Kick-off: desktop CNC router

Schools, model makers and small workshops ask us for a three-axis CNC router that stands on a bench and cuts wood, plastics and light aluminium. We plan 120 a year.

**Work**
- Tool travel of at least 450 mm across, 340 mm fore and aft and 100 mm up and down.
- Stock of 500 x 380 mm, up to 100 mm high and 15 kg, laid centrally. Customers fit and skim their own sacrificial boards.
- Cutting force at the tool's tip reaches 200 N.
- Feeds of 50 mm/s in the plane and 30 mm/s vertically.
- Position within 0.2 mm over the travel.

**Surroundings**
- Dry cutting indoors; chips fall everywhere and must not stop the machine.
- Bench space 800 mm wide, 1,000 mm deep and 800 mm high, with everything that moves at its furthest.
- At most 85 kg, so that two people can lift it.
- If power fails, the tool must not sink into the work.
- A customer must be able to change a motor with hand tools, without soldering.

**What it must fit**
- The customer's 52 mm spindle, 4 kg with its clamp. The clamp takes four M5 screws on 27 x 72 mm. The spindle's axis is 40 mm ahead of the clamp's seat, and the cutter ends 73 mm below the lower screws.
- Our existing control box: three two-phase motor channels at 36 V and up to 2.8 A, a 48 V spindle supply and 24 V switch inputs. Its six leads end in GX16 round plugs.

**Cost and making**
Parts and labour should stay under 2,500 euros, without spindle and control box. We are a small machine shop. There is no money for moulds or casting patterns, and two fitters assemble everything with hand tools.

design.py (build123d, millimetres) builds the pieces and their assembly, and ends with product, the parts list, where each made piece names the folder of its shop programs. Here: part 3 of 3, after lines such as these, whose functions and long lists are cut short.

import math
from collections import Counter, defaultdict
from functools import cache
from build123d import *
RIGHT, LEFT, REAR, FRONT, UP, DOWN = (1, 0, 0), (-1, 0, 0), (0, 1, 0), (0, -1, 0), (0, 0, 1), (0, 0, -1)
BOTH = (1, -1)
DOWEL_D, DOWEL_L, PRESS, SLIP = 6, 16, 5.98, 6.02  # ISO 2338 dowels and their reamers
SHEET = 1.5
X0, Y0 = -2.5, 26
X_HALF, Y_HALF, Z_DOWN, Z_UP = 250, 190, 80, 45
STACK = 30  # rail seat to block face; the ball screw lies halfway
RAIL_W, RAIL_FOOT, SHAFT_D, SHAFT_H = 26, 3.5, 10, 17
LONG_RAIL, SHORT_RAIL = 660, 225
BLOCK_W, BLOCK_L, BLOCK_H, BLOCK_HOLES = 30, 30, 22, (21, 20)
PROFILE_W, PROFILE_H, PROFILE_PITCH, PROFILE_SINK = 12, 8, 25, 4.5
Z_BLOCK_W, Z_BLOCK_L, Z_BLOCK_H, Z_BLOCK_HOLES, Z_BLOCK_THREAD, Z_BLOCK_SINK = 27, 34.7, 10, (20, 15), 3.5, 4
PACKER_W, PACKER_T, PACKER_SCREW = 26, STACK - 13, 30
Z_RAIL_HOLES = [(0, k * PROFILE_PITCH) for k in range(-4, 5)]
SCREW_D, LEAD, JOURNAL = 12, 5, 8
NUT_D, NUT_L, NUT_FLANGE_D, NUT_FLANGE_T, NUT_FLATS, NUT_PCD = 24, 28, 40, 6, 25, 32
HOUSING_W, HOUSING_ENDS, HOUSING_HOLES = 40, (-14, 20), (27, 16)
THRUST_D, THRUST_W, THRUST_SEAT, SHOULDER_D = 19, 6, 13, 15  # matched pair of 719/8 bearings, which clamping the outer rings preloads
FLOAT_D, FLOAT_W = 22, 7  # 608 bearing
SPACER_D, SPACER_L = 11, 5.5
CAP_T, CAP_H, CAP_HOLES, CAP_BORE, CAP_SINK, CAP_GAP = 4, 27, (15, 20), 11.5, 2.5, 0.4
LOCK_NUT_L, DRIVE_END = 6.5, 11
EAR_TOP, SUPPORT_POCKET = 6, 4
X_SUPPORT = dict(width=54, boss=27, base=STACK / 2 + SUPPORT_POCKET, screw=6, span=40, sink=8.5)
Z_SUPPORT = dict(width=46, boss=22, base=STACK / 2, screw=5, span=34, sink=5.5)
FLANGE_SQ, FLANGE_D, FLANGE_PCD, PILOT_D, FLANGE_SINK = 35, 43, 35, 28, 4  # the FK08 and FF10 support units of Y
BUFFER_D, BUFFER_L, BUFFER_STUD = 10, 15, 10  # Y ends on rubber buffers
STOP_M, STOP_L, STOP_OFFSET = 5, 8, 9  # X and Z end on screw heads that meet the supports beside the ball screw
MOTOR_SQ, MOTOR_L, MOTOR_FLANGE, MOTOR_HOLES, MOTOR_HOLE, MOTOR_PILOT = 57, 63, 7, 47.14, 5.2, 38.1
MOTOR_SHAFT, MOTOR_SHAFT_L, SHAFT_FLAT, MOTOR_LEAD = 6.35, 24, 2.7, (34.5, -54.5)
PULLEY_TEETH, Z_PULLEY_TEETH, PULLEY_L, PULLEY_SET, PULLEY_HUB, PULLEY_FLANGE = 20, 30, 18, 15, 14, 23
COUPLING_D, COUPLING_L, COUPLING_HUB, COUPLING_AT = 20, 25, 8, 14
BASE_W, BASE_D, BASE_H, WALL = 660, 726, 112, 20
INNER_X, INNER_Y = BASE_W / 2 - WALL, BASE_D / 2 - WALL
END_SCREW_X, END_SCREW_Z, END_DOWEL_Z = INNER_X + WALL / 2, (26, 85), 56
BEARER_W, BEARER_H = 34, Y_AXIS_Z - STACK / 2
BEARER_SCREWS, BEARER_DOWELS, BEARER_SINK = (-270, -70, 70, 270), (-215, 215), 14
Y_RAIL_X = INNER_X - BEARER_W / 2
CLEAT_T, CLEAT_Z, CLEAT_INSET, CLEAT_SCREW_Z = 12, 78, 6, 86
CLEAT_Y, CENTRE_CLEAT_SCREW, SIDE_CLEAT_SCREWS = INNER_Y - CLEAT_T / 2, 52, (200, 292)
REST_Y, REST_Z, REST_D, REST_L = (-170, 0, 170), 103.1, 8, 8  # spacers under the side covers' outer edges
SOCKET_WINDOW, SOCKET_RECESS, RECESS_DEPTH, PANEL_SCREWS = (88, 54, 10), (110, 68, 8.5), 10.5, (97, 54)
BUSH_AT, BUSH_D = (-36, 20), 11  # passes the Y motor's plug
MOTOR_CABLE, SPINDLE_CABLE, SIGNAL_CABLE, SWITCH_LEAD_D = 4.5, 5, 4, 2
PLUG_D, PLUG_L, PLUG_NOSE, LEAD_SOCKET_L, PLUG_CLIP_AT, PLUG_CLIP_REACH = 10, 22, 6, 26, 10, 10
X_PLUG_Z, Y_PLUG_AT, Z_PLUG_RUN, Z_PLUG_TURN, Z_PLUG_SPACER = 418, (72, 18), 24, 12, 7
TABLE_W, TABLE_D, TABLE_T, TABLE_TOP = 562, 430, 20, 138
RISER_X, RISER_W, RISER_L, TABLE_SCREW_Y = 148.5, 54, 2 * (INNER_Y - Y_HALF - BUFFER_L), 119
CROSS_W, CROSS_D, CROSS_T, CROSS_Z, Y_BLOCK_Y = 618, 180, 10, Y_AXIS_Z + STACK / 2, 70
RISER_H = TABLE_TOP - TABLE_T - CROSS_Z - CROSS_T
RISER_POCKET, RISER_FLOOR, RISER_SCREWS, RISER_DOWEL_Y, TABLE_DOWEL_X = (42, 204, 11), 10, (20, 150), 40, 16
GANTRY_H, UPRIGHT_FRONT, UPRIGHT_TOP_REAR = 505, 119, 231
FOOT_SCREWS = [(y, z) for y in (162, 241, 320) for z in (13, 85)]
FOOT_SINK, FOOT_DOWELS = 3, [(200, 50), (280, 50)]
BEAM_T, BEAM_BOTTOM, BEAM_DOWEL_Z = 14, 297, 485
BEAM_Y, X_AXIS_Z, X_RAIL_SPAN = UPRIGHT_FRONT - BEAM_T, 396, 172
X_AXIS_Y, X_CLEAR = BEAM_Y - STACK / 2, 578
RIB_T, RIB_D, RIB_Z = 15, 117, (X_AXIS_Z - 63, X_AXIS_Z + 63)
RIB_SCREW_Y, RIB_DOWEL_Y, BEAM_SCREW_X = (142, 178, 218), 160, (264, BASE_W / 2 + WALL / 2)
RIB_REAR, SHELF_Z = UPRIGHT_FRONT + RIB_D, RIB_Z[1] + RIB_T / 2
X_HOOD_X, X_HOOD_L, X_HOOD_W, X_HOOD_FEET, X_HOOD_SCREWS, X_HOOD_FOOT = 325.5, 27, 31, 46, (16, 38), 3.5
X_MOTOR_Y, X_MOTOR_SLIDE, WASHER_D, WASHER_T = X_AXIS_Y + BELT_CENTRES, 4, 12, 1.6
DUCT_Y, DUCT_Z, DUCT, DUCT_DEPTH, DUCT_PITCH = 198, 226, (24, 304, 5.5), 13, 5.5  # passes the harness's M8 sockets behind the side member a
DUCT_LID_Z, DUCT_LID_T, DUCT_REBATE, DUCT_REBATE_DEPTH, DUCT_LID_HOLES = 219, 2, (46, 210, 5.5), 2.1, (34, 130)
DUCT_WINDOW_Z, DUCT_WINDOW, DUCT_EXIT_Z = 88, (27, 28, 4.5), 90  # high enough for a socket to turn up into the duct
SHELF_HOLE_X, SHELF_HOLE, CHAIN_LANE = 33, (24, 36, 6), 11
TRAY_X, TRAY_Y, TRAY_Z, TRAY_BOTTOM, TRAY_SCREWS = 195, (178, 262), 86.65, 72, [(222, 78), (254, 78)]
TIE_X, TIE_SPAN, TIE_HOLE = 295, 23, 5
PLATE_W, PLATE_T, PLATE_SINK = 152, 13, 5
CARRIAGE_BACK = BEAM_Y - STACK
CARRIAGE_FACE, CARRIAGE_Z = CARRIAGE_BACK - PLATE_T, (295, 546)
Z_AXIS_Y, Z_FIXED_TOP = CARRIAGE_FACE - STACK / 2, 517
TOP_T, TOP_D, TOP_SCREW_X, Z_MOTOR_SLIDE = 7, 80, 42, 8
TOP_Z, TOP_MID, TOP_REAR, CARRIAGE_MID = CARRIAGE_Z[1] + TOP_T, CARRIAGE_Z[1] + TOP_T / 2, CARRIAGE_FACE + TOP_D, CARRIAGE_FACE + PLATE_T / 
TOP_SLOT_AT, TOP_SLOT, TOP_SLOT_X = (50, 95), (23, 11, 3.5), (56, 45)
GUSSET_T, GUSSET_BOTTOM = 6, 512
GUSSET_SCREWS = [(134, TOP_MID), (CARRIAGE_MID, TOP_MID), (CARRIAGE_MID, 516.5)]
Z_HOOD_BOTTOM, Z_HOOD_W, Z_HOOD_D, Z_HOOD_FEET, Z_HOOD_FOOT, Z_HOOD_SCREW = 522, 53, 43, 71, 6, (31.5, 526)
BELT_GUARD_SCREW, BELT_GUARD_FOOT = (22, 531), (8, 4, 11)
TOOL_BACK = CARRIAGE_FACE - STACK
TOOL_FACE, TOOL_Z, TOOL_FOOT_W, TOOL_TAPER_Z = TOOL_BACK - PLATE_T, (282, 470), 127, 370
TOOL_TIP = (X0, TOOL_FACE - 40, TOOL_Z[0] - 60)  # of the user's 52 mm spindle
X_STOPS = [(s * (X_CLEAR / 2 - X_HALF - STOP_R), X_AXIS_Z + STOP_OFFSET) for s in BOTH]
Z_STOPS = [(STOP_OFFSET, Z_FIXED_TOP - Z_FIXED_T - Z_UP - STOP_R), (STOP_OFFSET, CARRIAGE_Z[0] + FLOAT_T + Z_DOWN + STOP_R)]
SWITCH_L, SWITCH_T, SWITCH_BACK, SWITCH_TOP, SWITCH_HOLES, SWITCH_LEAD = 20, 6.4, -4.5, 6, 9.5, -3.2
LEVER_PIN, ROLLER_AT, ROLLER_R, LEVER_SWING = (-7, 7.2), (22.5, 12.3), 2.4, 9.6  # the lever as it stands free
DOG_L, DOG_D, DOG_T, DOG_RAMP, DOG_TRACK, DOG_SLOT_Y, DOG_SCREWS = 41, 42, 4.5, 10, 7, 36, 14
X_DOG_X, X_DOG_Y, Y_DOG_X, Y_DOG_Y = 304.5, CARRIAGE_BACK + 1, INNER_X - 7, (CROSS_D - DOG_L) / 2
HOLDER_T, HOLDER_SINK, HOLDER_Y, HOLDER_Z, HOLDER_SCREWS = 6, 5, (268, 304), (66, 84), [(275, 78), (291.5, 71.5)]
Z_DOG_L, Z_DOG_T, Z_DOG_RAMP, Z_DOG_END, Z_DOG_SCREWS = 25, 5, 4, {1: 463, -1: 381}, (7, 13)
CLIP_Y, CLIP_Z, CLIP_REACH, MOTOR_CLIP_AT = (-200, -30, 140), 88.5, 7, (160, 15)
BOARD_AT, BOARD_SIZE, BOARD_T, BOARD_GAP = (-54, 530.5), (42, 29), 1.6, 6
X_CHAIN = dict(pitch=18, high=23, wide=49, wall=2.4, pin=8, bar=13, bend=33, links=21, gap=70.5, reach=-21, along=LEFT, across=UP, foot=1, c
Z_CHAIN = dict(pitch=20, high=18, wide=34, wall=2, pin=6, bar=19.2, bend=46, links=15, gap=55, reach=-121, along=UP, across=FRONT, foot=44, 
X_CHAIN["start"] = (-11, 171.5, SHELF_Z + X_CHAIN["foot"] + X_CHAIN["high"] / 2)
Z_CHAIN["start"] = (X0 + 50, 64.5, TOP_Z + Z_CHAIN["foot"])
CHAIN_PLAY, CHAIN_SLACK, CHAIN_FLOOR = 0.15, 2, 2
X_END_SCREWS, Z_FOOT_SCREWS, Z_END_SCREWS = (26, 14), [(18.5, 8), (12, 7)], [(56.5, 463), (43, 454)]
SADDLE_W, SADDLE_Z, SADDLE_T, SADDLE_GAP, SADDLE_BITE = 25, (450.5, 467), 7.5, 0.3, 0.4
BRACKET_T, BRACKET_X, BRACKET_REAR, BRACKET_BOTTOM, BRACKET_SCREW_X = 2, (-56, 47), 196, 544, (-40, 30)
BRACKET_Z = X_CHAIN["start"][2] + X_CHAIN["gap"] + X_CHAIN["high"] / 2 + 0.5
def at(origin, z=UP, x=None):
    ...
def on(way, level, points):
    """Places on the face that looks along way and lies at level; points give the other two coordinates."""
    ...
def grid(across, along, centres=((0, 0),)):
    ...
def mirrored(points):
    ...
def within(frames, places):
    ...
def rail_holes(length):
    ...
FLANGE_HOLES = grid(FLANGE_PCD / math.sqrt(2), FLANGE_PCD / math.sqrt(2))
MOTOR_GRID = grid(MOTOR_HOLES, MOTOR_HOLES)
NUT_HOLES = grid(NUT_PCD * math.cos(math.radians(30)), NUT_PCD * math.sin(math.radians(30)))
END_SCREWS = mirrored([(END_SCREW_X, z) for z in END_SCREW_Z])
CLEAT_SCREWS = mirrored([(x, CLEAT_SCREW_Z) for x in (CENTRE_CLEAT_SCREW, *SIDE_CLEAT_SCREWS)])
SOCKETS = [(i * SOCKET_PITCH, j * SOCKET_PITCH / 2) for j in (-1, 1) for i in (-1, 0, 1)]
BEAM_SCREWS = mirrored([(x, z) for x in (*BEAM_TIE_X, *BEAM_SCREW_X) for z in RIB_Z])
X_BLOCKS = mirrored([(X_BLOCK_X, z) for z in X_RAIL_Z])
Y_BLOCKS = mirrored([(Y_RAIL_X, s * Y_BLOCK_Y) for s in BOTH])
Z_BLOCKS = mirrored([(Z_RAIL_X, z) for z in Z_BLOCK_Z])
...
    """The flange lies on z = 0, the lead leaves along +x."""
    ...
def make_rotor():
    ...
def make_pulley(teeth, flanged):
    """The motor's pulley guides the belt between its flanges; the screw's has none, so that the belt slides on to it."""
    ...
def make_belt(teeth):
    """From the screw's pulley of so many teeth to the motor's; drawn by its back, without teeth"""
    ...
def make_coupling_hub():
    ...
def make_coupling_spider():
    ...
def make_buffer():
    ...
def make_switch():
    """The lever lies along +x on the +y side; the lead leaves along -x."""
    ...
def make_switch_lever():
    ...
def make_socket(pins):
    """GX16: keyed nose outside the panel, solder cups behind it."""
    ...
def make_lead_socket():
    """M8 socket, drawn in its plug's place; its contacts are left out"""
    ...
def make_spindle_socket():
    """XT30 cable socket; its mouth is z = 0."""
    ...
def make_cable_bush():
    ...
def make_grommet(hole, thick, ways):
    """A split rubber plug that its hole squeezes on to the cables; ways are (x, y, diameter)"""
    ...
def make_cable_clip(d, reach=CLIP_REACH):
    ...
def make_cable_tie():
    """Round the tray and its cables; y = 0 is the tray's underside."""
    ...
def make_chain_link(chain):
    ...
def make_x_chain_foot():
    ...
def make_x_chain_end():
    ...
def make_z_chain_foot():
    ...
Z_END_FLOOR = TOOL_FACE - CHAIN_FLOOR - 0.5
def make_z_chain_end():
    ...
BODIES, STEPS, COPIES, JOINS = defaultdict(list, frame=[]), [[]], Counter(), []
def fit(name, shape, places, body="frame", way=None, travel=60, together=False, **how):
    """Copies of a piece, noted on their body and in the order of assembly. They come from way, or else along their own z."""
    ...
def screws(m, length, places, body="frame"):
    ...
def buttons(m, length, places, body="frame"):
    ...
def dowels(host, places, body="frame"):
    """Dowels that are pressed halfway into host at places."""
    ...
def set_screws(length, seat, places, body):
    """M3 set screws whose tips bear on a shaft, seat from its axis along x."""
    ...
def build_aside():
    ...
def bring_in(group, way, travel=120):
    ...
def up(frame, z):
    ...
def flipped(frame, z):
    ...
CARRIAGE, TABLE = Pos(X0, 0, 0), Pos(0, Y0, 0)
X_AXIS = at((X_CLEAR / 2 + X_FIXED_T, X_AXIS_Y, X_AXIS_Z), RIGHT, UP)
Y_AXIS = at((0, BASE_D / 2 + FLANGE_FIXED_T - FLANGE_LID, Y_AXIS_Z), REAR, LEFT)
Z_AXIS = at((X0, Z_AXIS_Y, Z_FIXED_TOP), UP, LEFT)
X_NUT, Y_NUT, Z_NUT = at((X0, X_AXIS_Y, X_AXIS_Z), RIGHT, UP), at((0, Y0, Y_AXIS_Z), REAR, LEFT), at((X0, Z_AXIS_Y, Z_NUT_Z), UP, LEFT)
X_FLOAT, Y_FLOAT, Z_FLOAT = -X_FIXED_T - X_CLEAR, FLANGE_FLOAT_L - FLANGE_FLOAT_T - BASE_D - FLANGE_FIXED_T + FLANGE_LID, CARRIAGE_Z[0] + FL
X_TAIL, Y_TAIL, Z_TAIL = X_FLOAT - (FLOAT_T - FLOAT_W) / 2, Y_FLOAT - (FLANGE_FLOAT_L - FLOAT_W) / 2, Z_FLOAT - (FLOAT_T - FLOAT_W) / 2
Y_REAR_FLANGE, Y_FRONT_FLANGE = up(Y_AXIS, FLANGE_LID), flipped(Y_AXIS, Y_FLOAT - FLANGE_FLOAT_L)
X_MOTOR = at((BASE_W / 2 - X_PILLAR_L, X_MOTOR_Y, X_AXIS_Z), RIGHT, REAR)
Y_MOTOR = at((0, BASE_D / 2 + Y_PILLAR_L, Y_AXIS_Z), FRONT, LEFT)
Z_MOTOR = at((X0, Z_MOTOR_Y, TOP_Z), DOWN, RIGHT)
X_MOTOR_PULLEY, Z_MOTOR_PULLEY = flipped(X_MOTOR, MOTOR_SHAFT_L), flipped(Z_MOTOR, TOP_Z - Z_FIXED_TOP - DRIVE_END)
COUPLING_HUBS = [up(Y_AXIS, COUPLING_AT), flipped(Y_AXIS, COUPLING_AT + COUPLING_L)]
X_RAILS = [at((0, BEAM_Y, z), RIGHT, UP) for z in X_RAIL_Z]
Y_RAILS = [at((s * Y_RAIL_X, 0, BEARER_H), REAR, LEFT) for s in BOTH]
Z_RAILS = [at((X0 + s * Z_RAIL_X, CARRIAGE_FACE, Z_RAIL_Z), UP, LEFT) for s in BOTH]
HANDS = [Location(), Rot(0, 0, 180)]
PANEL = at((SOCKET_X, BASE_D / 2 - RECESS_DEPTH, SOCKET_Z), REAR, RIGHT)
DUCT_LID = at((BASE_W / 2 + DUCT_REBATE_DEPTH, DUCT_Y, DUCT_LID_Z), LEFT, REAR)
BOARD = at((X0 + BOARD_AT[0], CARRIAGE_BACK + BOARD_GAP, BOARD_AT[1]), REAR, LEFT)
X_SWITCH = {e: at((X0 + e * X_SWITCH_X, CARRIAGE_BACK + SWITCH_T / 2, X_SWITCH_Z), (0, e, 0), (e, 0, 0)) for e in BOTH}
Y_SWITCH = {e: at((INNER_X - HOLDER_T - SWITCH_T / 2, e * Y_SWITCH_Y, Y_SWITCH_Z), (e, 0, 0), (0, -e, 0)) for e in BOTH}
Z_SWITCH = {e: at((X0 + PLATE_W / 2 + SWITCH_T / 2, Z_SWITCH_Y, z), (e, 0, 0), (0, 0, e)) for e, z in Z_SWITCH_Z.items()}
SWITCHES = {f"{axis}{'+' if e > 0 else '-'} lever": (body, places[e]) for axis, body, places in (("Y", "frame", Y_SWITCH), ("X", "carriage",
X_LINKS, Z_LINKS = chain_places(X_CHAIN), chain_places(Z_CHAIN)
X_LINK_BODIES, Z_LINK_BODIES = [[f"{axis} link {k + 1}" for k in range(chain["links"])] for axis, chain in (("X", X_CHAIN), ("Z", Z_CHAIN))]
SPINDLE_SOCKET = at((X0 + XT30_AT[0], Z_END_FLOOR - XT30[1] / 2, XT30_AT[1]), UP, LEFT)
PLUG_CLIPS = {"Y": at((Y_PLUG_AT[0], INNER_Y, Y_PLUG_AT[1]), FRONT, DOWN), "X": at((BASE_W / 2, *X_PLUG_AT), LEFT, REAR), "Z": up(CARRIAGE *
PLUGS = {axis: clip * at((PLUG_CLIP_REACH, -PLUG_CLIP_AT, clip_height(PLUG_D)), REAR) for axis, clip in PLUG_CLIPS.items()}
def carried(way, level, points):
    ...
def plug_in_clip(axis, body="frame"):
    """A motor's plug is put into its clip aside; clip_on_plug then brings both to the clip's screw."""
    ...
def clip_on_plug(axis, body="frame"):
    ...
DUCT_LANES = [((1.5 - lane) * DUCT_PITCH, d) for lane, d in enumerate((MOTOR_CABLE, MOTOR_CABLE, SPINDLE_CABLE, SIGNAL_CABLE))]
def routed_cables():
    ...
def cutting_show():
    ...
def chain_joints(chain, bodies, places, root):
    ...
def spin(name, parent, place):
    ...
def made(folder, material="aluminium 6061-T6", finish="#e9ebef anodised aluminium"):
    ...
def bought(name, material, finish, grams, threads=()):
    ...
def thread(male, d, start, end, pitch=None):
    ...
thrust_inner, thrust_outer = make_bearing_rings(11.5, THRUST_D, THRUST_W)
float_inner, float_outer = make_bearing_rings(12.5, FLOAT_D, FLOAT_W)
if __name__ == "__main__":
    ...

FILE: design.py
    housing, spacer, cap, dog, floating = make_nut_housing(), make_bearing_spacer(), make_bearing_cap(), make_switch_dog(), make_floating_support()
    cap_screws, nut_screws = on(UP, CAP_T - CAP_SINK, grid(*CAP_HOLES)), on(UP, HOUSING_ENDS[1] + NUT_FLANGE_T - 3.2, NUT_HOLES)
    flange_screws, m4_nut = on(UP, -FLANGE_SINK, FLANGE_HOLES), make_locking_nut(4, 7, 4.65, 10, 1)
    motor_screws, pulley, rib_washer = on(DOWN, -MOTOR_FLANGE, MOTOR_GRID), make_pulley(PULLEY_TEETH, True), tube(WASHER_D, 6.4, WASHER_T)
    first, second, nut_at = -THRUST_SEAT, THRUST_W - THRUST_SEAT, SPACER_L - CAP_REACH
    entry_grommet = make_grommet(DUCT_WINDOW, 6, [(y, DUCT_EXIT_Z - DUCT_WINDOW_Z, d) for y, d in DUCT_LANES])
    shelf_grommet = make_grommet(SHELF_HOLE, 6, [(0, CHAIN_LANE, MOTOR_CABLE), (0, 0, SPINDLE_CABLE), (0, -CHAIN_LANE, SIGNAL_CABLE)])
    top_grommet = make_grommet(TOP_SLOT, 4, [(x - TOP_SLOT_AT[0], 0, d) for x, d in zip(TOP_SLOT_X, (MOTOR_CABLE, SPINDLE_CABLE))])
    side_cover, gusset_x, z_dog_x = make_side_cover(), PLATE_W / 2 + GUSSET_T / 2, X0 + PLATE_W / 2 + Z_DOG_T / 2

    # The copies stand in their order of assembly.
    assembly = Compound(children=[
        *fit("Rear plate", make_rear_plate(), Pos(0, INNER_Y, 0)),  # Rear plate
        *dowels("Rear plate-1", on(FRONT, INNER_Y, mirrored([(END_SCREW_X, END_DOWEL_Z)]))),  # Dowel
        *fit("Left side", make_left_side(), Pos(-INNER_X, 0, 0), way=FRONT),  # Left side
        *fit("Right side", make_right_side(), Pos(INNER_X, 0, 0), way=FRONT),  # Right side
        *screws(6, 30, on(REAR, BASE_D / 2, END_SCREWS)),  # Cap screw M6x30
        *dowels("Left side-1", on(RIGHT, -INNER_X, BEARER_PINS)),  # Dowel
        *dowels("Right side-1", on(LEFT, INNER_X, BEARER_PINS)),  # Dowel
        *fit("Rail bearer", make_rail_bearer(), Pos(Y_RAIL_X, 0, 0), way=LEFT),  # Rail bearer
        *fit("Rail bearer", make_rail_bearer(), HANDS[1] * Pos(Y_RAIL_X, 0, 0), way=RIGHT),  # Rail bearer
        *screws(6, 30, within(HANDS, on(LEFT, INNER_X - BEARER_W + BEARER_SINK, [(y, BEARER_H / 2) for y in BEARER_SCREWS]))),  # Cap screw M6x30
        *fit("Long rail support", make_rail_support(LONG_RAIL), Y_RAILS, way=UP, travel=120),  # Long rail support
        *fit("Long rail shaft", make_rail_shaft(LONG_RAIL), Y_RAILS, together=True),  # Long rail shaft
        *screws(3, 10, within(Y_RAILS, on(REAR, RAIL_FOOT, rail_holes(LONG_RAIL)))),  # Cap screw M3x10
        *fit("Guide block", make_guide_block(), [at((x, Y0 + y, BEARER_H), REAR, LEFT) for x, y in Y_BLOCKS], "table", FRONT, 480),  # Guide block

        # Y drive
        *fit("Fixed flange", make_fixed_flange(), Y_REAR_FLANGE),  # Fixed flange
        *fit("Flange race", make_flange_race(), Y_AXIS, "Y screw", together=True),  # Flange race
        *screws(3, 12, within([Y_REAR_FLANGE], flange_screws)),  # Cap screw M3x12
        *build_aside() + fit("Y ball screw", make_ball_screw(Y_TAIL, COUPLING_AT + COUPLING_HUB + 2 - DRIVE_END), Y_AXIS, "Y screw"),  # Y ball screw
        *fit("Y ball nut", make_ball_nut(), Y_NUT, "table", together=True),  # Y ball nut
        *fit("Nut housing", housing, Y_NUT, "table", FRONT, 450),  # Nut housing
        *screws(3, 8, within([Y_NUT], nut_screws), "table"),  # Cap screw M3x8
        *fit("Floating outer ring", float_outer, flipped(Y_AXIS, Y_TAIL)),  # Floating outer ring
        *fit("Floating inner ring", float_inner, flipped(Y_AXIS, Y_TAIL), "Y screw", together=True),  # Floating inner ring
        *fit("E-clip", make_e_clip(), flipped(Y_AXIS, Y_TAIL - FLOAT_W), "Y screw", RIGHT, 25) + bring_in("Y screw unit", FRONT),  # E-clip
        *fit("Lock nut", make_lock_nut(), up(Y_AXIS, nut_at), "Y screw"),  # Lock nut
        *set_screws(3, JOURNAL / 2, [up(Y_AXIS, nut_at + LOCK_NUT_L / 2)], "Y screw"),  # Set screw M3x3
        *fit("Coupling spider", make_coupling_spider(), COUPLING_HUBS[0], "Y screw"),  # Coupling spider
        *fit("Coupling hub", make_coupling_hub(), COUPLING_HUBS, "Y screw", together=True),  # Coupling hub
        *fit("Y pillar", make_y_pillar(), on(REAR, BASE_D / 2, Y_PILLARS)),  # Y pillar
        *screws(5, 25, on(FRONT, INNER_Y, Y_PILLARS)),  # Cap screw M5x25
        *fit("Motor", make_motor(), Y_MOTOR, way=REAR),  # Motor
        *fit("Rotor", make_rotor(), Y_MOTOR, "Y screw", together=True),  # Rotor
        *screws(5, 16, within([Y_MOTOR], motor_screws)),  # Cap screw M5x16
        *set_screws(6, SHAFT_FLAT, [up(hub, COUPLING_HUB / 2) for hub in COUPLING_HUBS], "Y screw"),  # Set screw M3x6
        *dowels("Left side-1", on(FRONT, -INNER_Y, [(-END_SCREW_X, END_DOWEL_Z)])) + dowels("Right side-1", on(FRONT, -INNER_Y, [(END_SCREW_X, END_DOWEL_Z)])),  # Dowel
        *fit("Front plate", make_front_plate(), Pos(0, -INNER_Y, 0), way=FRONT),  # Front plate
        *screws(6, 30, on(FRONT, -BASE_D / 2, END_SCREWS)),  # Cap screw M6x30
        *fit("Floating flange", make_floating_flange(), Y_FRONT_FLANGE),  # Floating flange
        *screws(3, 10, within([Y_FRONT_FLANGE], flange_screws)),  # Cap screw M3x10

        # Sockets, which come with the harness soldered to them on the bench, and Y switches
        *build_aside() + fit("Socket panel", make_socket_panel(), PANEL),  # Socket panel
        *fit("Switch socket", make_socket(5), within([PANEL], on(UP, SHEET, SOCKETS[::3]))),  # Switch socket
        *fit("Spindle inlet", make_socket(6), within([PANEL], on(UP, SHEET, SOCKETS[1:2]))),  # Spindle inlet
        *fit("Motor socket", make_socket(4), within([PANEL], on(UP, SHEET, [SOCKETS[2], *SOCKETS[4:]]))),  # Motor socket
        *fit("Socket nut", make_nut(16, 19, 3), within([PANEL], on(UP, -3, SOCKETS)), way=FRONT) + bring_in("socket panel", REAR),  # Socket nut
        *buttons(3, 8, within([PANEL], on(UP, SHEET, grid(*PANEL_SCREWS)))),  # Button screw M3x8
        *fit("Cable bush", make_cable_bush(), on(FRONT, INNER_Y, [BUSH_AT])),  # Cable bush
        *plug_in_clip("Y"),  # Lead plug
        *clip_on_plug("Y"),  # Plug clip
        *fit("Lead socket", make_lead_socket(), PLUGS["Y"], travel=15),  # Lead socket
        *fit("Motor cable clip", make_cable_clip(MOTOR_CABLE), at((MOTOR_CLIP_AT[0], INNER_Y, MOTOR_CLIP_AT[1]), FRONT, DOWN)),  # Motor cable clip
        *buttons(3, 8, on(FRONT, INNER_Y - SHEET, [MOTOR_CLIP_AT, Y_PLUG_AT])),  # Button screw M3x8
        *fit("Switch holder", make_switch_holder(), [Pos(INNER_X - HOLDER_T / 2, 0, 0) * hand for hand in HANDS], way=LEFT),  # Switch holder
        *screws(4, 20, on(RIGHT, BASE_W / 2 - HOLDER_SINK, HOLDER_SCREWS)),  # Cap screw M4x20
        *screws(4, 25, on(RIGHT, BASE_W / 2, [(-y, z) for y, z in HOLDER_SCREWS])),  # Cap screw M4x25
        *fit("Switch", make_switch(), [*Y_SWITCH.values()], way=LEFT),  # Switch
        *fit("Switch lever", make_switch_lever(), [*Y_SWITCH.values()], ["Y+ lever", "Y- lever"], together=True),  # Switch lever
        *screws(2, 10, on(LEFT, INNER_X - HOLDER_T - SWITCH_T, mirrored(Y_SWITCH_SCREWS))),  # Cap screw M2x10

        # Y slide, and the covers that lie over no cable
        *fit("Cross plate", make_cross_plate(), Pos(0, Y0, CROSS_Z), "table"),  # Cross plate
        *screws(4, 12, within([TABLE], on(UP, CROSS_Z + CROSS_T - CROSS_SINK, CROSS_SCREWS)), "table"),  # Cap screw M4x12

        *fit("Switch dog", dog, [at((Y_DOG_X, Y0 + e * Y_DOG_Y, CROSS_Z + CROSS_T), UP, REAR) for e in BOTH], "table"),  # Switch dog
        *buttons(4, 12, within([TABLE], on(UP, CROSS_Z + CROSS_T + DOG_T, Y_DOG_SCREWS)), "table"),  # Button screw M4x12
        *dowels("Cross plate-1", within([TABLE], on(UP, CROSS_Z + CROSS_T, grid(2 * RISER_X, 2 * RISER_DOWEL_Y))), "table"),  # Dowel
        *fit("Riser", make_riser(), [Pos(x, Y0, CROSS_Z + CROSS_T) for x, _ in RISERS], "table"),  # Riser
        *screws(6, 20, within([TABLE], on(UP, CROSS_Z + CROSS_T + RISER_FLOOR, grid(*RISER_SCREWS, RISERS))), "table"),  # Cap screw M6x20
        *fit("Buffer", make_buffer(), [p for e in BOTH for p in on((0, e, 0), Y0 + e * RISER_L / 2, mirrored([(RISER_X, CROSS_Z + CROSS_T + RISER_H / 2)]))], "table"),  # Buffer
        *fit("Cable clip", make_cable_clip(SWITCH_LEAD_D), [at((INNER_X, y, CLIP_Z), LEFT, UP) for y in CLIP_Y]),  # Cable clip
        *buttons(3, 8, on(LEFT, INNER_X - SHEET, [(y, CLIP_Z) for y in CLIP_Y])),  # Button screw M3x8
        *fit("Cover rest", tube(REST_D, 3.2, REST_L), within(HANDS, on(LEFT, INNER_X, RESTS))),  # Cover rest
        *screws(3, 14, within(HANDS, on(LEFT, INNER_X - REST_L, RESTS))),  # Cap screw M3x14
        *fit("Centre cleat", make_centre_cleat(), [Pos(0, e * CLEAT_Y, 0) for e in BOTH]),  # Centre cleat
        *fit("Side cleat", make_side_cleat(), within(HANDS, [Pos(0, e * CLEAT_Y, 0) for e in BOTH])),  # Side cleat
        *screws(5, 20, within(HANDS, on(FRONT, INNER_Y - CLEAT_T, CLEAT_SCREWS))),  # Cap screw M5x20
        *fit("Centre cover", make_centre_cover(), Location()),  # Centre cover
        *fit("Side cover", side_cover, HANDS[1]),  # Side cover
        *buttons(3, 8, CENTRE_COVER_SCREWS + within(HANDS[1:], SIDE_COVER_SCREWS)),  # Button screw M3x8

        # Gantry
        *dowels("Left side-1", on(LEFT, -BASE_W / 2, FOOT_DOWELS)) + dowels("Right side-1", on(RIGHT, BASE_W / 2, FOOT_DOWELS)),  # Dowel
        *fit("Left upright", make_left_upright(), Pos(-BASE_W / 2, 0, 0), way=LEFT),  # Left upright
        *screws(8, 35, on(LEFT, FOOT_SINK - BASE_W / 2 - WALL, FOOT_SCREWS)),  # Cap screw M8x35
        *dowels("Left upright-1", on(RIGHT, -BASE_W / 2, [(RIB_DOWEL_Y, z) for z in RIB_Z])),  # Dowel
        *fit("Lower rib", make_lower_rib(), Pos(0, 0, RIB_Z[0]), way=RIGHT),  # Lower rib
        *fit("Upper rib", make_upper_rib(), Pos(0, 0, RIB_Z[1]), way=RIGHT),  # Upper rib
        *fit("Rib washer", rib_washer, on(LEFT, -BASE_W / 2 - WALL, RIB_SCREWS)),  # Rib washer
        *screws(6, 35, on(LEFT, -BASE_W / 2 - WALL - WASHER_T, RIB_SCREWS)),  # Cap screw M6x35
        *dowels("Lower rib-1", on(RIGHT, BASE_W / 2, [(RIB_DOWEL_Y, RIB_Z[0])])) + dowels("Upper rib-1", on(RIGHT, BASE_W / 2, [(RIB_DOWEL_Y, RIB_Z[1])])),  # Dowel
        *fit("Right upright", make_right_upright(), Pos(BASE_W / 2, 0, 0), way=RIGHT),  # Right upright
        *screws(8, 35, on(RIGHT, BASE_W / 2 + WALL - FOOT_SINK, FOOT_SCREWS)),  # Cap screw M8x35
        *fit("Rib washer", rib_washer, on(RIGHT, BASE_W / 2 + WALL, RIB_SCREWS)),  # Rib washer
        *screws(6, 35, on(RIGHT, BASE_W / 2 + WALL + WASHER_T, RIB_SCREWS)),  # Cap screw M6x35
        *build_aside() + fit("Motor", make_motor(), X_MOTOR),  # Motor
        *fit("Rotor", make_rotor(), X_MOTOR, "X motor", together=True),  # Rotor
        *fit("Pulley", pulley, X_MOTOR_PULLEY, "X motor", RIGHT),  # Pulley
        *set_screws(4, SHAFT_FLAT, [up(X_MOTOR_PULLEY, PULLEY_SET)], "X motor"),  # Set screw M3x4
        *fit("X pillar", make_x_pillar(), within([X_MOTOR], on(UP, 0, MOTOR_GRID))),  # X pillar
        *screws(4, 16, within([X_MOTOR], motor_screws)) + bring_in("X motor on its pillars", LEFT),  # Cap screw M4x16
        *fit("Washer", tube(WASHER_D, 4.3, WASHER_T), on(RIGHT, BASE_W / 2 + WALL, X_MOTOR_SCREWS)),  # Washer
        *screws(4, 30, on(RIGHT, BASE_W / 2 + WALL + WASHER_T, X_MOTOR_SCREWS)),  # Cap screw M4x30
        *plug_in_clip("X"),  # Lead plug
        *clip_on_plug("X"),  # Plug clip
        *buttons(3, 8, [up(PLUG_CLIPS["X"], SHEET)]),  # Button screw M3x8
        *[pin for side, s in (("Left", -1), ("Right", 1)) for pin in dowels(f"{side} upright-1", on(FRONT, UPRIGHT_FRONT, [(s * BEAM_SCREW_X[1], BEAM_DOWEL_Z)]))],  # Dowel
        *fit("Beam", make_beam(), Pos(0, BEAM_Y, 0), way=FRONT),  # Beam
        *fit("Countersunk screw M6x25", make_countersunk_screw(6, 25), on(FRONT, BEAM_Y, BEAM_SCREWS)),  # Countersunk screw M6x25
        *fit("Long rail support", make_rail_support(LONG_RAIL), X_RAILS, way=FRONT),  # Long rail support
        *fit("Long rail shaft", make_rail_shaft(LONG_RAIL), X_RAILS, together=True),  # Long rail shaft
        *screws(3, 10, within(X_RAILS, on(REAR, RAIL_FOOT, rail_holes(LONG_RAIL)))),  # Cap screw M3x10
        *fit("Guide block", make_guide_block(), [at((X0 + x, BEAM_Y, z), RIGHT, UP) for x, z in X_BLOCKS], "carriage", travel=430),  # Guide block

        # X drive
        *build_aside() + fit("X fixed support", make_x_fixed_support(), X_AXIS),  # X fixed support
        *fit("Thrust outer ring", thrust_outer, up(X_AXIS, first)),  # Thrust outer ring
        *fit("Thrust inner ring", thrust_inner, up(X_AXIS, first), "X screw", together=True),  # Thrust inner ring
        *fit("Thrust outer ring", thrust_outer, up(X_AXIS, second)),  # Thrust outer ring
        *fit("Thrust inner ring", thrust_inner, up(X_AXIS, second), "X screw", together=True),  # Thrust inner ring
        *fit("Bearing cap", cap, X_AXIS),  # Bearing cap
        *screws(2.5, 5, within([X_AXIS], cap_screws)),  # Cap screw M2.5x5
        *build_aside() + fit("X ball screw", make_ball_screw(X_TAIL, PULLEY_L), X_AXIS, "X screw"),  # X ball screw
        *fit("X ball nut", make_ball_nut(), X_NUT, "carriage", together=True),  # X ball nut
        *fit("Nut housing", housing, X_NUT, "carriage", LEFT, 350),  # Nut housing
        *screws(3, 8, within([X_NUT], nut_screws), "carriage"),  # Cap screw M3x8
        *fit("Floating outer ring", float_outer, flipped(X_AXIS, X_TAIL)),  # Floating outer ring
        *fit("Floating inner ring", float_inner, flipped(X_AXIS, X_TAIL), "X screw", together=True),  # Floating inner ring
        *fit("E-clip", make_e_clip(), flipped(X_AXIS, X_TAIL - FLOAT_W), "X screw", DOWN, 25),  # E-clip
        *fit("Floating support", floating, up(X_AXIS, X_FLOAT), way=LEFT),  # Floating support
        *fit("Bearing spacer", spacer, up(X_AXIS, THRUST_SHOULDER), "X screw") + bring_in("X screw unit", LEFT),  # Bearing spacer
        *fit("Bearing spacer", spacer, up(X_AXIS, -CAP_REACH), "X screw"),  # Bearing spacer
        *fit("Lock nut", make_lock_nut(), up(X_AXIS, nut_at), "X screw"),  # Lock nut
        *set_screws(3, JOURNAL / 2, [up(X_AXIS, nut_at + LOCK_NUT_L / 2)], "X screw"),  # Set screw M3x3
        *fit("X screw pulley", make_pulley(PULLEY_TEETH, False), up(X_AXIS, DRIVE_END), "X screw"),  # X screw pulley
        *set_screws(4, SHAFT_FLAT, [up(X_AXIS, DRIVE_END + PULLEY_SET)], "X screw") + bring_in("X drive", FRONT),  # Set screw M3x4
        *screws(6, 25, on(FRONT, X_AXIS_Y - EAR_TOP + X_SUPPORT["sink"], X_SUPPORT_SCREWS)),  # Cap screw M6x25
        *fit("Belt", make_belt(PULLEY_TEETH), up(X_AXIS, DRIVE_END + 1.5), in_place="threaded"),  # Belt
        *fit("X pulley cover", make_x_pulley_cover(), at((X_HOOD_X, BEAM_Y, X_AXIS_Z), RIGHT, UP), way=FRONT),  # X pulley cover
        *screws(3, 10, on(FRONT, BEAM_Y - X_HOOD_FOOT, grid(*X_HOOD_SCREWS, [(X_HOOD_X, X_AXIS_Z)]))),  # Cap screw M3x10
        *fit("Switch dog", dog, [Pos(e * X_DOG_X, X_DOG_Y, GANTRY_H) for e in BOTH]),  # Switch dog
        *buttons(4, 12, on(UP, GANTRY_H + DOG_T, X_DOG_SCREWS)),  # Button screw M4x12

        # Carriage
        *build_aside() + fit("Carriage plate", make_carriage_plate(), Pos(X0, CARRIAGE_FACE, 0), "carriage"),  # Carriage plate
        *fit("Stop screw", make_cap_screw(STOP_M, STOP_L), carried(REAR, CARRIAGE_BACK, X_STOPS), "carriage"),  # Stop screw
        *fit("Switch", make_switch(), [*X_SWITCH.values()], "carriage", REAR),  # Switch
        *fit("Switch lever", make_switch_lever(), [*X_SWITCH.values()], ["X+ lever", "X- lever"], together=True),  # Switch lever
        *screws(2, 10, carried(REAR, CARRIAGE_BACK + SWITCH_T, X_SWITCH_SCREWS), "carriage"),  # Cap screw M2x10
        *fit("Switch", make_switch(), [*Z_SWITCH.values()], "carriage", RIGHT),  # Switch
        *fit("Switch lever", make_switch_lever(), [*Z_SWITCH.values()], ["Z+ lever", "Z- lever"], together=True),  # Switch lever
        *fit("Lead guard", make_lead_guard(), [*Z_SWITCH.values()], "carriage", RIGHT),  # Lead guard
        *screws(2, 10, carried(RIGHT, PLATE_W / 2 + SWITCH_T, Z_SWITCH_SCREWS), "carriage"),  # Cap screw M2x10
        *fit("Board spacer", tube(6, 3.2, BOARD_GAP), carried(REAR, CARRIAGE_BACK, BOARD_SCREWS), "carriage"),  # Board spacer
        *fit("Switch board", make_switch_board(), BOARD, "carriage"),  # Switch board
        *screws(3, 12, carried(REAR, CARRIAGE_BACK + BOARD_GAP + BOARD_T, BOARD_SCREWS), "carriage") + bring_in("carriage", FRONT),  # Cap screw M3x12
        *screws(4, 14, carried(FRONT, CARRIAGE_FACE + PLATE_SINK, CARRIAGE_SCREWS), "carriage"),  # Cap screw M4x14
        *fit("Rail packer", make_rail_packer(), Z_RAILS, "carriage", FRONT),  # Rail packer
        *fit("Z rail", make_z_rail(), Z_RAILS, "carriage", FRONT),  # Z rail
        *screws(3, PACKER_SCREW, within(Z_RAILS, on(REAR, PACKER_T + PROFILE_H - PROFILE_SINK, Z_RAIL_HOLES)), "carriage"),  # Cap screw M3x30
        *fit("Z block", make_z_block(), [at((X0 + x, CARRIAGE_FACE, z), UP, LEFT) for x, z in Z_BLOCKS], "head", travel=190),  # Z block

        # Z drive
        *build_aside() + fit("Z fixed support", make_z_fixed_support(), Z_AXIS, "carriage"),  # Z fixed support
        *fit("Thrust outer ring", thrust_outer, up(Z_AXIS, first), "carriage"),  # Thrust outer ring
        *fit("Thrust inner ring", thrust_inner, up(Z_AXIS, first), "Z screw", together=True),  # Thrust inner ring
        *fit("Thrust outer ring", thrust_outer, up(Z_AXIS, second), "carriage"),  # Thrust outer ring
        *fit("Thrust inner ring", thrust_inner, up(Z_AXIS, second), "Z screw", together=True),  # Thrust inner ring
        *fit("Z bearing cap", make_z_bearing_cap(), Z_AXIS, "carriage"),  # Z bearing cap
        *screws(2.5, 5, within([Z_AXIS], cap_screws), "carriage"),  # Cap screw M2.5x5
        *build_aside() + fit("Z ball screw", make_ball_screw(Z_TAIL, PULLEY_L), Z_AXIS, "Z screw"),  # Z ball screw
        *fit("Z ball nut", make_ball_nut(), Z_NUT, "head", together=True),  # Z ball nut
        *fit("Nut housing", housing, Z_NUT, "head", DOWN, 170),  # Nut housing
        *screws(3, 8, within([Z_NUT], nut_screws), "head"),  # Cap screw M3x8
        *fit("Floating outer ring", float_outer, flipped(Z_AXIS, Z_TAIL), "carriage"),  # Floating outer ring
        *fit("Floating inner ring", float_inner, flipped(Z_AXIS, Z_TAIL), "Z screw", together=True),  # Floating inner ring
        *fit("E-clip", make_e_clip(), flipped(Z_AXIS, Z_TAIL - FLOAT_W), "Z screw", RIGHT, 25),  # E-clip
        *fit("Floating support", floating, up(Z_AXIS, Z_FLOAT), "carriage", DOWN),  # Floating support
        *fit("Bearing spacer", spacer, up(Z_AXIS, THRUST_SHOULDER), "Z screw") + bring_in("Z screw unit", DOWN),  # Bearing spacer
        *fit("Bearing spacer", spacer, up(Z_AXIS, -CAP_REACH), "Z screw"),  # Bearing spacer
        *fit("Lock nut", make_lock_nut(), up(Z_AXIS, nut_at), "Z screw"),  # Lock nut
        *set_screws(3, JOURNAL / 2, [up(Z_AXIS, nut_at + LOCK_NUT_L / 2)], "Z screw"),  # Set screw M3x3
        *fit("Z screw pulley", make_pulley(Z_PULLEY_TEETH, False), up(Z_AXIS, DRIVE_END), "Z screw"),  # Z screw pulley
        *set_screws(4, SHAFT_FLAT, [up(Z_AXIS, DRIVE_END + PULLEY_SET)], "Z screw") + bring_in("Z drive", FRONT),  # Set screw M3x4
        *screws(5, 25, carried(FRONT, Z_AXIS_Y - EAR_TOP + Z_SUPPORT["sink"], Z_FIXED_SCREWS), "carriage"),  # Cap screw M5x25
        *screws(6, 25, carried(FRONT, Z_AXIS_Y - EAR_TOP + X_SUPPORT["sink"], Z_FLOAT_SCREWS), "carriage"),  # Cap screw M6x25
        *build_aside() + fit("Top plate", make_top_plate(), Pos(X0, 0, TOP_MID), "carriage"),  # Top plate
        *fit("Motor", make_motor(), Z_MOTOR, "carriage", UP),  # Motor
        *fit("Rotor", make_rotor(), Z_MOTOR, "Z motor", together=True),  # Rotor
        *screws(4, 20, within([Z_MOTOR], motor_screws), "carriage"),  # Cap screw M4x20
        *fit("Flange nut", m4_nut, carried(DOWN, CARRIAGE_Z[1], Z_MOTOR_SCREWS), "carriage"),  # Flange nut
        *fit("Pulley", pulley, Z_MOTOR_PULLEY, "Z motor", DOWN),  # Pulley
        *set_screws(4, SHAFT_FLAT, [up(Z_MOTOR_PULLEY, PULLEY_SET)], "Z motor"),  # Set screw M3x4
        *fit("Clip spacer", tube(6, 3.2, Z_PLUG_SPACER), CARRIAGE * Z_PLUG_CLIP, "carriage"),  # Clip spacer
        *plug_in_clip("Z", "carriage"),  # Lead plug
        *clip_on_plug("Z", "carriage"),  # Plug clip
        *screws(3, 12, [up(PLUG_CLIPS["Z"], SHEET)], "carriage") + bring_in("Z motor on its plate", UP),  # Cap screw M3x12
        *screws(4, 14, carried(UP, TOP_Z, mirrored([(TOP_SCREW_X, CARRIAGE_MID)])), "carriage"),  # Cap screw M4x14
        *fit("Gusset", make_gusset(), Pos(X0 + gusset_x, 0, 0), "carriage", RIGHT),  # Gusset
        *fit("Gusset", make_gusset(), Pos(X0 - gusset_x, 0, 0), "carriage", LEFT),  # Gusset
        *screws(3, 12, [p for s in BOTH for p in carried((s, 0, 0), s * (PLATE_W / 2 + GUSSET_T), GUSSET_SCREWS)], "carriage"),  # Cap screw M3x12
        *fit("Z belt", make_belt(Z_PULLEY_TEETH), up(Z_AXIS, DRIVE_END + 1.5), "carriage", in_place="threaded"),  # Z belt
        *fit("Belt guard", make_belt_guard(), Pos(X0, CARRIAGE_BACK, 0), "carriage", REAR, 80),  # Belt guard
        *screws(3, 10, carried(REAR, CARRIAGE_BACK + BELT_GUARD_FOOT[1], mirrored([BELT_GUARD_SCREW])), "carriage"),  # Cap screw M3x10
        *fit("Z pulley cover", make_z_pulley_cover(), Pos(X0, CARRIAGE_FACE, Z_HOOD_BOTTOM), "carriage", FRONT),  # Z pulley cover
        *screws(3, 12, carried(FRONT, CARRIAGE_FACE - Z_HOOD_FOOT, Z_HOOD_SCREWS), "carriage"),  # Cap screw M3x12

        # Tool plate
        *build_aside() + fit("Tool plate", make_tool_plate(), Pos(X0, TOOL_FACE, 0), "head"),  # Tool plate
        *fit("Stop screw", make_cap_screw(STOP_M, STOP_L), carried(REAR, TOOL_BACK, Z_STOPS), "head") + bring_in("tool plate", FRONT),  # Stop screw
        *screws(4, 14, carried(FRONT, TOOL_FACE + PLATE_SINK, TOOL_SCREWS), "head"),  # Cap screw M4x14
        *screws(3, 12, carried(FRONT, TOOL_FACE + Z_BLOCK_SINK, Z_BLOCK_SCREWS), "head"),  # Cap screw M3x12
        *fit("Z dog", make_z_dog(), [at((z_dog_x, TOOL_FACE, z), (0, 0, e), (e, 0, 0)) for e, z in Z_DOG_END.items()], "head", RIGHT),  # Z dog
        *buttons(3, 10, carried(RIGHT, PLATE_W / 2 + Z_DOG_T, Z_DOG_HOLES), "head"),  # Button screw M3x10

        # Chains; the harness is laid in and plugged
        *fit("X chain foot", make_x_chain_foot(), X_LINKS[0], way=UP),  # X chain foot
        *screws(3, 10, on(UP, SHELF_Z + X_CHAIN["foot"] + CHAIN_FLOOR, X_FOOT_SCREWS)),  # Cap screw M3x10
        *fit("Chain bracket", make_chain_bracket(), CARRIAGE, "carriage", REAR),  # Chain bracket
        *buttons(3, 8, within([CARRIAGE], BRACKET_SCREWS), "carriage"),  # Button screw M3x8
        *fit("X chain end", make_x_chain_end(), X_LINKS[-1], "carriage", REAR),  # X chain end
        *buttons(3, 10, carried(UP, BRACKET_Z + BRACKET_T, X_TOP_SCREWS), "carriage"),  # Button screw M3x10
        *fit("Nylon-insert nut M3", make_locking_nut(3, 5.5, 4, 5.2, 1.6), carried(DOWN, BRACKET_Z - CHAIN_FLOOR - 0.5, X_TOP_SCREWS), "carriage", travel=30),  # Nylon-insert nut M3
        *fit("X chain link", make_chain_link(X_CHAIN), X_LINKS[1:-1], X_LINK_BODIES, in_place="opened"),  # X chain link
        *fit("Z chain foot", make_z_chain_foot(), Z_LINKS[0], "carriage", UP),  # Z chain foot
        *buttons(3, 8, carried(UP, TOP_Z + CHAIN_FLOOR, Z_FOOT_HOLES), "carriage"),  # Button screw M3x8
        *fit("Z chain end", make_z_chain_end(), Z_LINKS[-1], "head", FRONT),  # Z chain end
        *fit("Spindle socket", make_spindle_socket(), SPINDLE_SOCKET, "head", FRONT),  # Spindle socket
        *fit("Socket saddle", make_socket_saddle(), Pos(X0, Z_END_FLOOR, 0), "head", FRONT),  # Socket saddle
        *buttons(3, 16, carried(FRONT, Z_END_FLOOR - SADDLE_T, Z_END_SCREWS), "head"),  # Button screw M3x16
        *fit("Z chain link", make_chain_link(Z_CHAIN), Z_LINKS[1:-1], Z_LINK_BODIES, in_place="opened"),  # Z chain link
        *fit("Lead socket", make_lead_socket(), [PLUGS["X"], PLUGS["Z"]], ["frame", "carriage"], travel=15),  # Lead socket

        # What closes the cables' way, and the table
        *fit("Top grommet", top_grommet, CARRIAGE * Pos(*TOP_SLOT_AT, CARRIAGE_Z[1]), "carriage", UP, 30),  # Top grommet
        *fit("Shelf grommet", shelf_grommet, Pos(SHELF_HOLE_X, X_CHAIN["start"][1], SHELF_Z - RIB_T), way=DOWN),  # Shelf grommet
        *fit("Duct lid", make_duct_lid(), DUCT_LID, travel=30),  # Duct lid
        *fit("Countersunk screw M3x8", make_countersunk_screw(3, 8), within([DUCT_LID], on(UP, DUCT_LID_T, grid(*DUCT_LID_HOLES))), travel=30),  # Countersunk screw M3x8
        *fit("Entry grommet", entry_grommet, at((INNER_X, DUCT_Y, DUCT_WINDOW_Z), RIGHT, REAR), way=LEFT),  # Entry grommet
        *fit("Cable tray", make_cable_tray(), Location(), way=LEFT),  # Cable tray
        *fit("Button screw M3x8", make_button_screw(3, 8), TRAY_HOLES, travel=INNER_X - TRAY_X + 12),  # Button screw M3x8
        *fit("Cable tie", make_cable_tie(), at((TIE_X, DUCT_Y, TRAY_Z - SHEET / 2), RIGHT, REAR), in_place="tied"),  # Cable tie
        *fit("Side cover", side_cover, HANDS[0], path=[[0, 0, 70], [0, -BASE_D, 0]]),  # Side cover
        *buttons(3, 8, SIDE_COVER_SCREWS),  # Button screw M3x8
        *[pin for k, (x, y) in enumerate(TABLE_DOWELS) for pin in dowels(f"Riser-{k + 1}", [Pos(x, Y0 + y, TABLE_TOP - TABLE_T)], "table")],  # Dowel
        *fit("Table", make_table(), Pos(0, Y0, TABLE_TOP - TABLE_T), "table", path=[[0, 0, 20], [0, -BASE_D, 0]]),  # Table
        *screws(8, 25, within([TABLE], on(UP, TABLE_TOP - TABLE_SINK, grid(2 * RISER_X, 2 * TABLE_SCREW_Y))), "table"),  # Cap screw M8x25
        *fit("Gantry cover", make_gantry_cover(), Location(), way=REAR),  # Gantry cover
        *buttons(3, 8, LID_SCREWS),  # Button screw M3x8
    ])

    STANDARDS = {"Cap screw": "ISO4762", "Button screw": "ISO7380", "Countersunk screw": "ISO10642", "Set screw": "ISO4026", "Nylon-insert nut": "ISO10511"}
    SHEET_AL, BRIGHT, NYLON = "aluminium 5052-H32", "#e9ebef nickel", "#f0f1f4 plastic"
    MOTOR = "NEMA 23 stepper motor 57 x 63, 1.8 deg, 2.8 A, 1.2 N m"
    SWITCH = "sealed roller-lever limit switch, NC, 24 V 1 A, 3 mm pretravel, 2 mm overtravel, with lead"
    THRUST = "angular-contact ball bearing 719/8 (8 x 19 x 6), sealed, of a matched DF pair with light preload"
    FK08 = "ball screw support unit FK08, fixed side, preloaded and sealed"
    COUPLING = "jaw coupling 20 x 25, bores 6.35"
    X_DRAG, Z_DRAG = "drag chain 18 x 40, pitch 18, R35", "half-closed drag chain 14 x 25, pitch 20, R28"
    screw_thread = [thread(True, JOURNAL, [0, 0, nut_at - 1], [0, 0, DRIVE_END], 1)]

    product = {
        "name": "Desktop mini CNC router",
        "yearly": 120,
        "pieces": {
            **{name: made(name.lower().replace(" ", "_")) for name in (
                "Front plate", "Rear plate", "Left side", "Right side", "Rail bearer", "Centre cleat", "Side cleat", "Switch holder", "Cross plate", "Riser", "Table",
                "Left upright", "Right upright", "Lower rib", "Upper rib", "Beam", "Switch dog", "Carriage plate", "Top plate", "Gusset", "Tool plate", "Z dog",
                "Nut housing", "X pillar", "Y pillar", "Rail packer")},
            **{name: made(name.lower().replace(" ", "_"), SHEET_AL) for name in ("Centre cover", "Side cover", "Gantry cover", "Duct lid", "Socket panel", "Cable tray", "Chain bracket")},

            **{name: made(name.lower().replace(" ", "_"), "PA12", NYLON) for name in ("X pulley cover", "Z pulley cover", "Belt guard", "Lead guard", "Socket saddle")},
            **{name: made(name.lower().replace(" ", "_"), "steel C45", BRIGHT) for name in ("Z fixed support", "Floating support", "Z bearing cap")},
            **{name: made(name.lower().replace(" ", "_"), "steel C45", "#bebeb4 nickel") for name in ("X fixed support", "Bearing cap", "Bearing spacer")},
            "Switch board": made("switch_board", "FR4", "green"),
            **{name: {"bought": f"{STANDARDS[kind]} {size}", "finish": "zinc steel"} for name in COPIES for kind, _, size in [name.rpartition(" ")] if kind in STANDARDS and size[0] == "M"},
            "Stop screw": {"bought": f"ISO4762 M{STOP_M}x{STOP_L}", "finish": "zinc steel"},
            "Flange nut": bought("serrated flange nut DIN 6923 M4", "bolt steel 23MnB4", "zinc steel", 1.3, [thread(False, 4, [0, 0, 0], [0, 0, 4.65])]),
            "Dowel": {"bought": f"ISO2338 {DOWEL_D}x{DOWEL_L}"},
            "E-clip": {"bought": f"DIN6799 {CLIP_GROOVE}"},
            "Washer": bought("heavy washer DIN 7349 for M4, 4.3 x 12 x 1.6", "steel C45", "zinc steel", 1.2),
            "Rib washer": {"bought": "ISO7089 M6", "finish": "zinc steel"},
            "Fixed flange": bought(FK08, "steel C45", BRIGHT, 95),
            "Flange race": bought(FK08, "bearing steel 100Cr6", "steel", 12),
            "Floating flange": bought("ball screw support unit FF10, floating side, for a 608 bearing", "steel C45", BRIGHT, 50),
            "Floating inner ring": {"bought": "BEARING 608"},
            "Floating outer ring": {"bought": "BEARING 608"},
            "Thrust inner ring": bought(THRUST, "bearing steel 100Cr6", "steel", 2.5),
            "Thrust outer ring": bought(THRUST, "bearing steel 100Cr6", "steel", 4.7),
            "Lock nut": bought("bearing lock nut RN08, M8 x 1", "steel C45", "blackened steel", 7,
                               [thread(False, JOURNAL, [0, 0, 0], [0, 0, LOCK_NUT_L], 1), thread(False, 3, [7, 0, LOCK_NUT_L / 2], [JOURNAL / 2, 0, LOCK_NUT_L / 2])]),
            **{f"{kind} rail {part}": bought(f"supported round rail 10 x {length}", material, finish, round(per_mm * length))
               for kind, length in [("Long", LONG_RAIL)]
               for part, material, finish, per_mm in (("support", "aluminium 6063-T6", "#e9ebef anodised aluminium", 0.44), ("shaft", "hardened shaft steel", "chrome", 0.62))},
            "Guide block": bought("open linear ball bearing block for a 10 mm supported rail, sealed", "aluminium 6063-T6", "#e9ebef anodised aluminium", 55,
                                  [thread(False, 4, [x, STACK, z], [x, STACK - 8, z]) for x, z in grid(*BLOCK_HOLES)]),
            "Z rail": bought(f"profiled miniature rail MGN12, {SHORT_RAIL} long, holes {PROFILE_PITCH} apart", "bearing steel 100Cr6", "steel", 146),
            "Z block": bought("short block MGN12C for a profiled miniature rail, sealed", "bearing steel 100Cr6", "steel", 34,
                              [thread(False, 3, [x, STACK, z], [x, STACK - Z_BLOCK_THREAD, z]) for x, z in grid(*Z_BLOCK_HOLES)]),
            **{f"{axis} ball {part}": bought(f"ball screw 1205 C7 with flanged nut and wipers, {-tail + THRUST_SHOULDER:.0f} between the shoulders", "bearing steel 100Cr6", "steel", grams, threads)
               for axis, tail in (("X", X_TAIL), ("Y", Y_TAIL), ("Z", Z_TAIL))
               for part, grams, threads in (("screw", round(-0.79 * tail + 10), screw_thread), ("nut", 90, ()))},
            "Motor": bought(MOTOR, "electrical steel M400-50A", "#e9ebef paint", 620),
            "Rotor": bought(MOTOR, "steel C45", "steel", 180),
            **{name: bought(f"timing pulley HTD 3M, {teeth} teeth, bore 6.35, {kind}", "aluminium 6061-T6", "aluminium", grams,
                            [thread(False, 3, [PULLEY_HUB / 2, 0, PULLEY_SET], [MOTOR_SHAFT / 2, 0, PULLEY_SET])])
               for name, teeth, kind, grams in (("Pulley", PULLEY_TEETH, "flanged", 10), ("X screw pulley", PULLEY_TEETH, "plain", 9), ("Z screw pulley", Z_PULLEY_TEETH, "plain", 20))},
            "Belt": bought("timing belt HTD 186-3M-9", "rubber CR", "black rubber", 4),
            "Z belt": bought("timing belt HTD 201-3M-9", "rubber CR", "black rubber", 4),
            "Coupling hub": bought(COUPLING, "aluminium 6061-T6", "aluminium", 8, [thread(False, 3, [COUPLING_D / 2, 0, COUPLING_HUB / 2], [MOTOR_SHAFT / 2, 0, COUPLING_HUB / 2])]),
            "Coupling spider": bought(COUPLING, "TPU", "#c0281e plastic", 2),
            "Buffer": bought("rubber buffer 10 x 15 with M4 stud", "rubber NR", "black rubber", 3, [thread(True, 4, [0, 0, 0], [0, 0, -BUFFER_STUD])]),
            "Switch": bought(SWITCH, "PBT-GF30", NYLON, 3),
            "Switch lever": bought(SWITCH, "stainless spring steel 301", "steel", 0.5),
            **{name: bought(f"GX16 panel socket, {pins} pins, keyed, 125 V 5 A", "zinc", "chrome", 10, [thread(True, 16, [0, 0, 0], [0, 0, -8], 1)])
               for name, pins in (("Motor socket", 4), ("Switch socket", 5), ("Spindle inlet", 6))},
            "Socket nut": bought("panel nut M16 x 1", "brass C360", "chrome", 3, [thread(False, 16, [0, 0, 0], [0, 0, 3], 1)]),
            "Spindle socket": bought("XT30 cable socket, keyed, 60 V 15 A", "PA6", NYLON, 1),
            "Lead plug": bought("M8 cable plug, 4 pins, keyed, IP67, 60 V 4 A", "PA6", "black plastic", 6, [thread(True, 8, [0, 0, PLUG_L], [0, 0, PLUG_L + PLUG_NOSE], 1)]),
            "Lead socket": bought("M8 cable socket, 4 pins, keyed, IP67, 60 V 4 A", "PA6", "black plastic", 6, [thread(False, 8, [0, 0, PLUG_L], [0, 0, PLUG_L + PLUG_NOSE + 1], 1)]),
            "Plug clip": bought("nylon P-clip 10", "PA6", NYLON, 0.8),
            "Clip spacer": bought("nylon spacer 3.2 x 6 x 7", "PA6", NYLON, 0.2),
            "Cable bush": bought("split rubber cable grommet 11 x 4.5 x 20", "rubber EPDM", "black rubber", 2),
            **{f"{name} grommet": bought(f"split rubber cable grommet {hole[0]} x {hole[1]}, {ways} ways", "rubber EPDM", "black rubber", grams)
               for name, hole, ways, grams in (("Entry", DUCT_WINDOW, 4, 5), ("Shelf", SHELF_HOLE, 3, 5), ("Top", TOP_SLOT, 2, 1))},
            "Cable clip": bought("nylon P-clip 2", "PA6", NYLON, 0.3),
            "Motor cable clip": bought("nylon P-clip 4.5", "PA6", NYLON, 0.5),
            "Cable tie": bought("nylon cable tie 3.6 x 100", "PA6", NYLON, 0.4),
            "Cover rest": bought("aluminium spacer 3.2 x 8 x 8", "aluminium 6061-T6", "aluminium", 0.9),
            "Board spacer": bought("nylon spacer 3.2 x 6 x 6", "PA6", NYLON, 0.2),
            **{f"X chain {part}": bought(X_DRAG, "PA6-GF30", NYLON, grams) for part, grams in (("link", 7), ("foot", 12), ("end", 9))},
            **{f"Z chain {part}": bought(Z_DRAG, "PA6-GF30", NYLON, grams) for part, grams in (("link", 5), ("foot", 10), ("end", 5))},
        },
        "bodies": BODIES,
        # Screws in tapped holes and all set screws go in with medium threadlocker.
        "joins": [*JOINS, ["Cable bush-1", "Rear plate-1", "press"], ["Entry grommet-1", "Right side-1", "press"], ["Shelf grommet-1", "Upper rib-1", "press"],
                  ["Top grommet-1", "Top plate-1", "press"], ["Cable tie-1", "Cable tray-1", "linked"]],  # the tie goes through the tray's holes and is pulled tight on the cables
        "joints": [
            {"name": "Y", "type": "slide", "on": "frame", "moves": "table", "at": list(Y_NUT.position), "axis": REAR, "range": [-Y_HALF - Y0, Y_HALF - Y0]},
            {"name": "X", "type": "slide", "on": "frame", "moves": "carriage", "at": list(X_NUT.position), "axis": RIGHT, "range": [-X_HALF - X0, X_HALF - X0]},
            {"name": "Z", "type": "slide", "on": "carriage", "moves": "head", "at": list(Z_NUT.position), "axis": UP, "range": [-Z_DOWN, Z_UP]},
            spin("Y screw", "frame", Y_AXIS), spin("X screw", "frame", X_AXIS), spin("Z screw", "carriage", Z_AXIS),
            spin("X motor", "frame", X_MOTOR), spin("Z motor", "carriage", Z_MOTOR),
            *[{**spin(name, body, place * Pos(*LEVER_PIN)), "range": [-LEVER_SWING, 0]} for name, (body, place) in SWITCHES.items()],
            *chain_joints(X_CHAIN, X_LINK_BODIES, X_LINKS, "frame"), *chain_joints(Z_CHAIN, Z_LINK_BODIES, Z_LINKS, "carriage")],
        "loops": [{"between": [X_LINK_BODIES[-1], "carriage"], "at": list(X_LINKS[-1].position), "axis": REAR},
                  {"between": [Z_LINK_BODIES[-1], "head"], "at": list(Z_LINKS[-1].position), "axis": RIGHT}],
        "couples": [
            *[{"follows": f"{axis} screw", "drive": axis, "ratio": -360 / LEAD, "between": [f"{axis} ball screw-1", f"{axis} ball nut-1"], "unit": True} for axis in "XYZ"],
            {"follows": "X motor", "drive": "X screw", "between": ["Pulley-1", "X screw pulley-1"], "belt": "Belt-1"},
            {"follows": "Z motor", "drive": "Z screw", "between": ["Pulley-2", "Z screw pulley-1"], "belt": "Z belt-1"}],
        "followers": [{"joint": name, "between": [f"Switch lever-{k + 1}", dog_copy], "toward": 1}
                      for k, (name, dog_copy) in enumerate(zip(SWITCHES, [*[f"Switch dog-{n}" for n in (1, 2, 3, 4)], "Z dog-1", "Z dog-2"]))],
        # The limit switches of X and Y open 4 before their stops, those of Z 2.5 or more.
        "stops": [{"joint": "Y", "at": Y_HALF - Y0, "between": ["Buffer-1", "Rear plate-1"]}, {"joint": "Y", "at": -Y_HALF - Y0, "between": ["Buffer-3", "Front plate-1"]},
                  {"joint": "X", "at": X_HALF - X0, "between": ["Stop screw-1", "X fixed support-1"]}, {"joint": "X", "at": -X_HALF - X0, "between": ["Stop screw-2", "Floating support-1"]},
                  {"joint": "Z", "at": Z_UP, "between": ["Stop screw-3", "Z fixed support-1"]}, {"joint": "Z", "at": -Z_DOWN, "between": ["Stop screw-4", "Floating support-2"]}],
        # Thrust is 2 pi x torque x 0.9 / lead, from 0.6 N m running and 1.2 N m holding; a belt passes on 95%.
        # Z is geared 1.5 to 1 and driven at two thirds of the current, for the same thrust. Without power, tool plate and spindle (52 N) turn its motor
        # with 52 x lead / (2 pi x 1.5) = 28 N mm at most, which the motor's detent of about 36 holds.
        "drives": [{"joint": "Y", "by": ["Motor-1", "Rotor-1"], "rated": 675, "peak": 1350, "speed": 50},
                   {"joint": "X", "by": ["Motor-2", "Rotor-2"], "rated": 640, "peak": 1280, "speed": 50},
                   {"joint": "Z", "by": ["Motor-3", "Rotor-3"], "rated": 640, "peak": 1280, "speed": 30}],
        "tools": [{"on": "Tool plate-1", "at": TOOL_TIP, "payload_kg": 4}, {"on": "Table-1", "at": [0, Y0, TABLE_TOP], "payload_kg": 15}],
        "carries": [{"on": ["Table-1"], "newtons": 150}, {"on": ["Tool plate-1"], "newtons": 40}],
        # Mains, its fuse and earth, the supplies, drivers, stop button and contactor are in the control box; only isolated low voltage reaches the machine.
        # The stop button drops the contactor, which cuts both power rails and shorts the Z motor's windings.
        # 36 V, fused 10 A: three step-and-direction drivers of 2.8 A (Z set to 1.9), each through 4 x 0.5 mm2 to the M8 plug on its motor's lead:
        #     socket 5 to the Y motor, socket 6 to the X motor, socket 3 through the X chain, in chain cable, to the Z motor.
        # 48 V, fused 10 A: spindle driver of 8.5 A through socket 2 (three pins a pole), 2 x 1 mm2 in both chains, to the XT30 socket under its saddle
        #     at the Z chain's mouth.
        # 24 V, fused 0.25 A, 40 mA drawn: socket 1 through the X chain to the switch board (J5), which puts X+ and X- (J1, J2) and Z+ and Z- (J3, J4)
        #     in series; socket 4 to the two Y switches. Every loop is normally closed and ends on an opto input. There are no brakes, encoders or fans.
        # Motor, switch and spindle plugs differ in their pins, so none fits a socket of another voltage.
        # The carriage's switch leads end in three-pin plugs, JST XH for X and JST PH for Z, so none fits the other axis. The two headers of an axis
        #     have one pin-out (24 V, link, return): the plus switch is crimped to pins 1 and 2, the minus switch to 2 and 3, and either header takes either.
        # The cables are tied to combs on the other three chain ends, and dabs of silicone keep the Z switches' leads in their grooves;
        #     combs, ties, JST plugs and silicone are left out
        "cables": routed_cables(),
        # The X and Z motors are tightened only when their belts are on and taut, rails and supports when the slide has been run through
        "order": STEPS[0],
        "show": cutting_show(),
        "spec": {"size": [715, 856, 679], "grams": 76000, "volts": 48,
                 "loads": [{"on": "Tool plate-1", "newtons": 200, "way": REAR, "at": TOOL_TIP}]},
    }
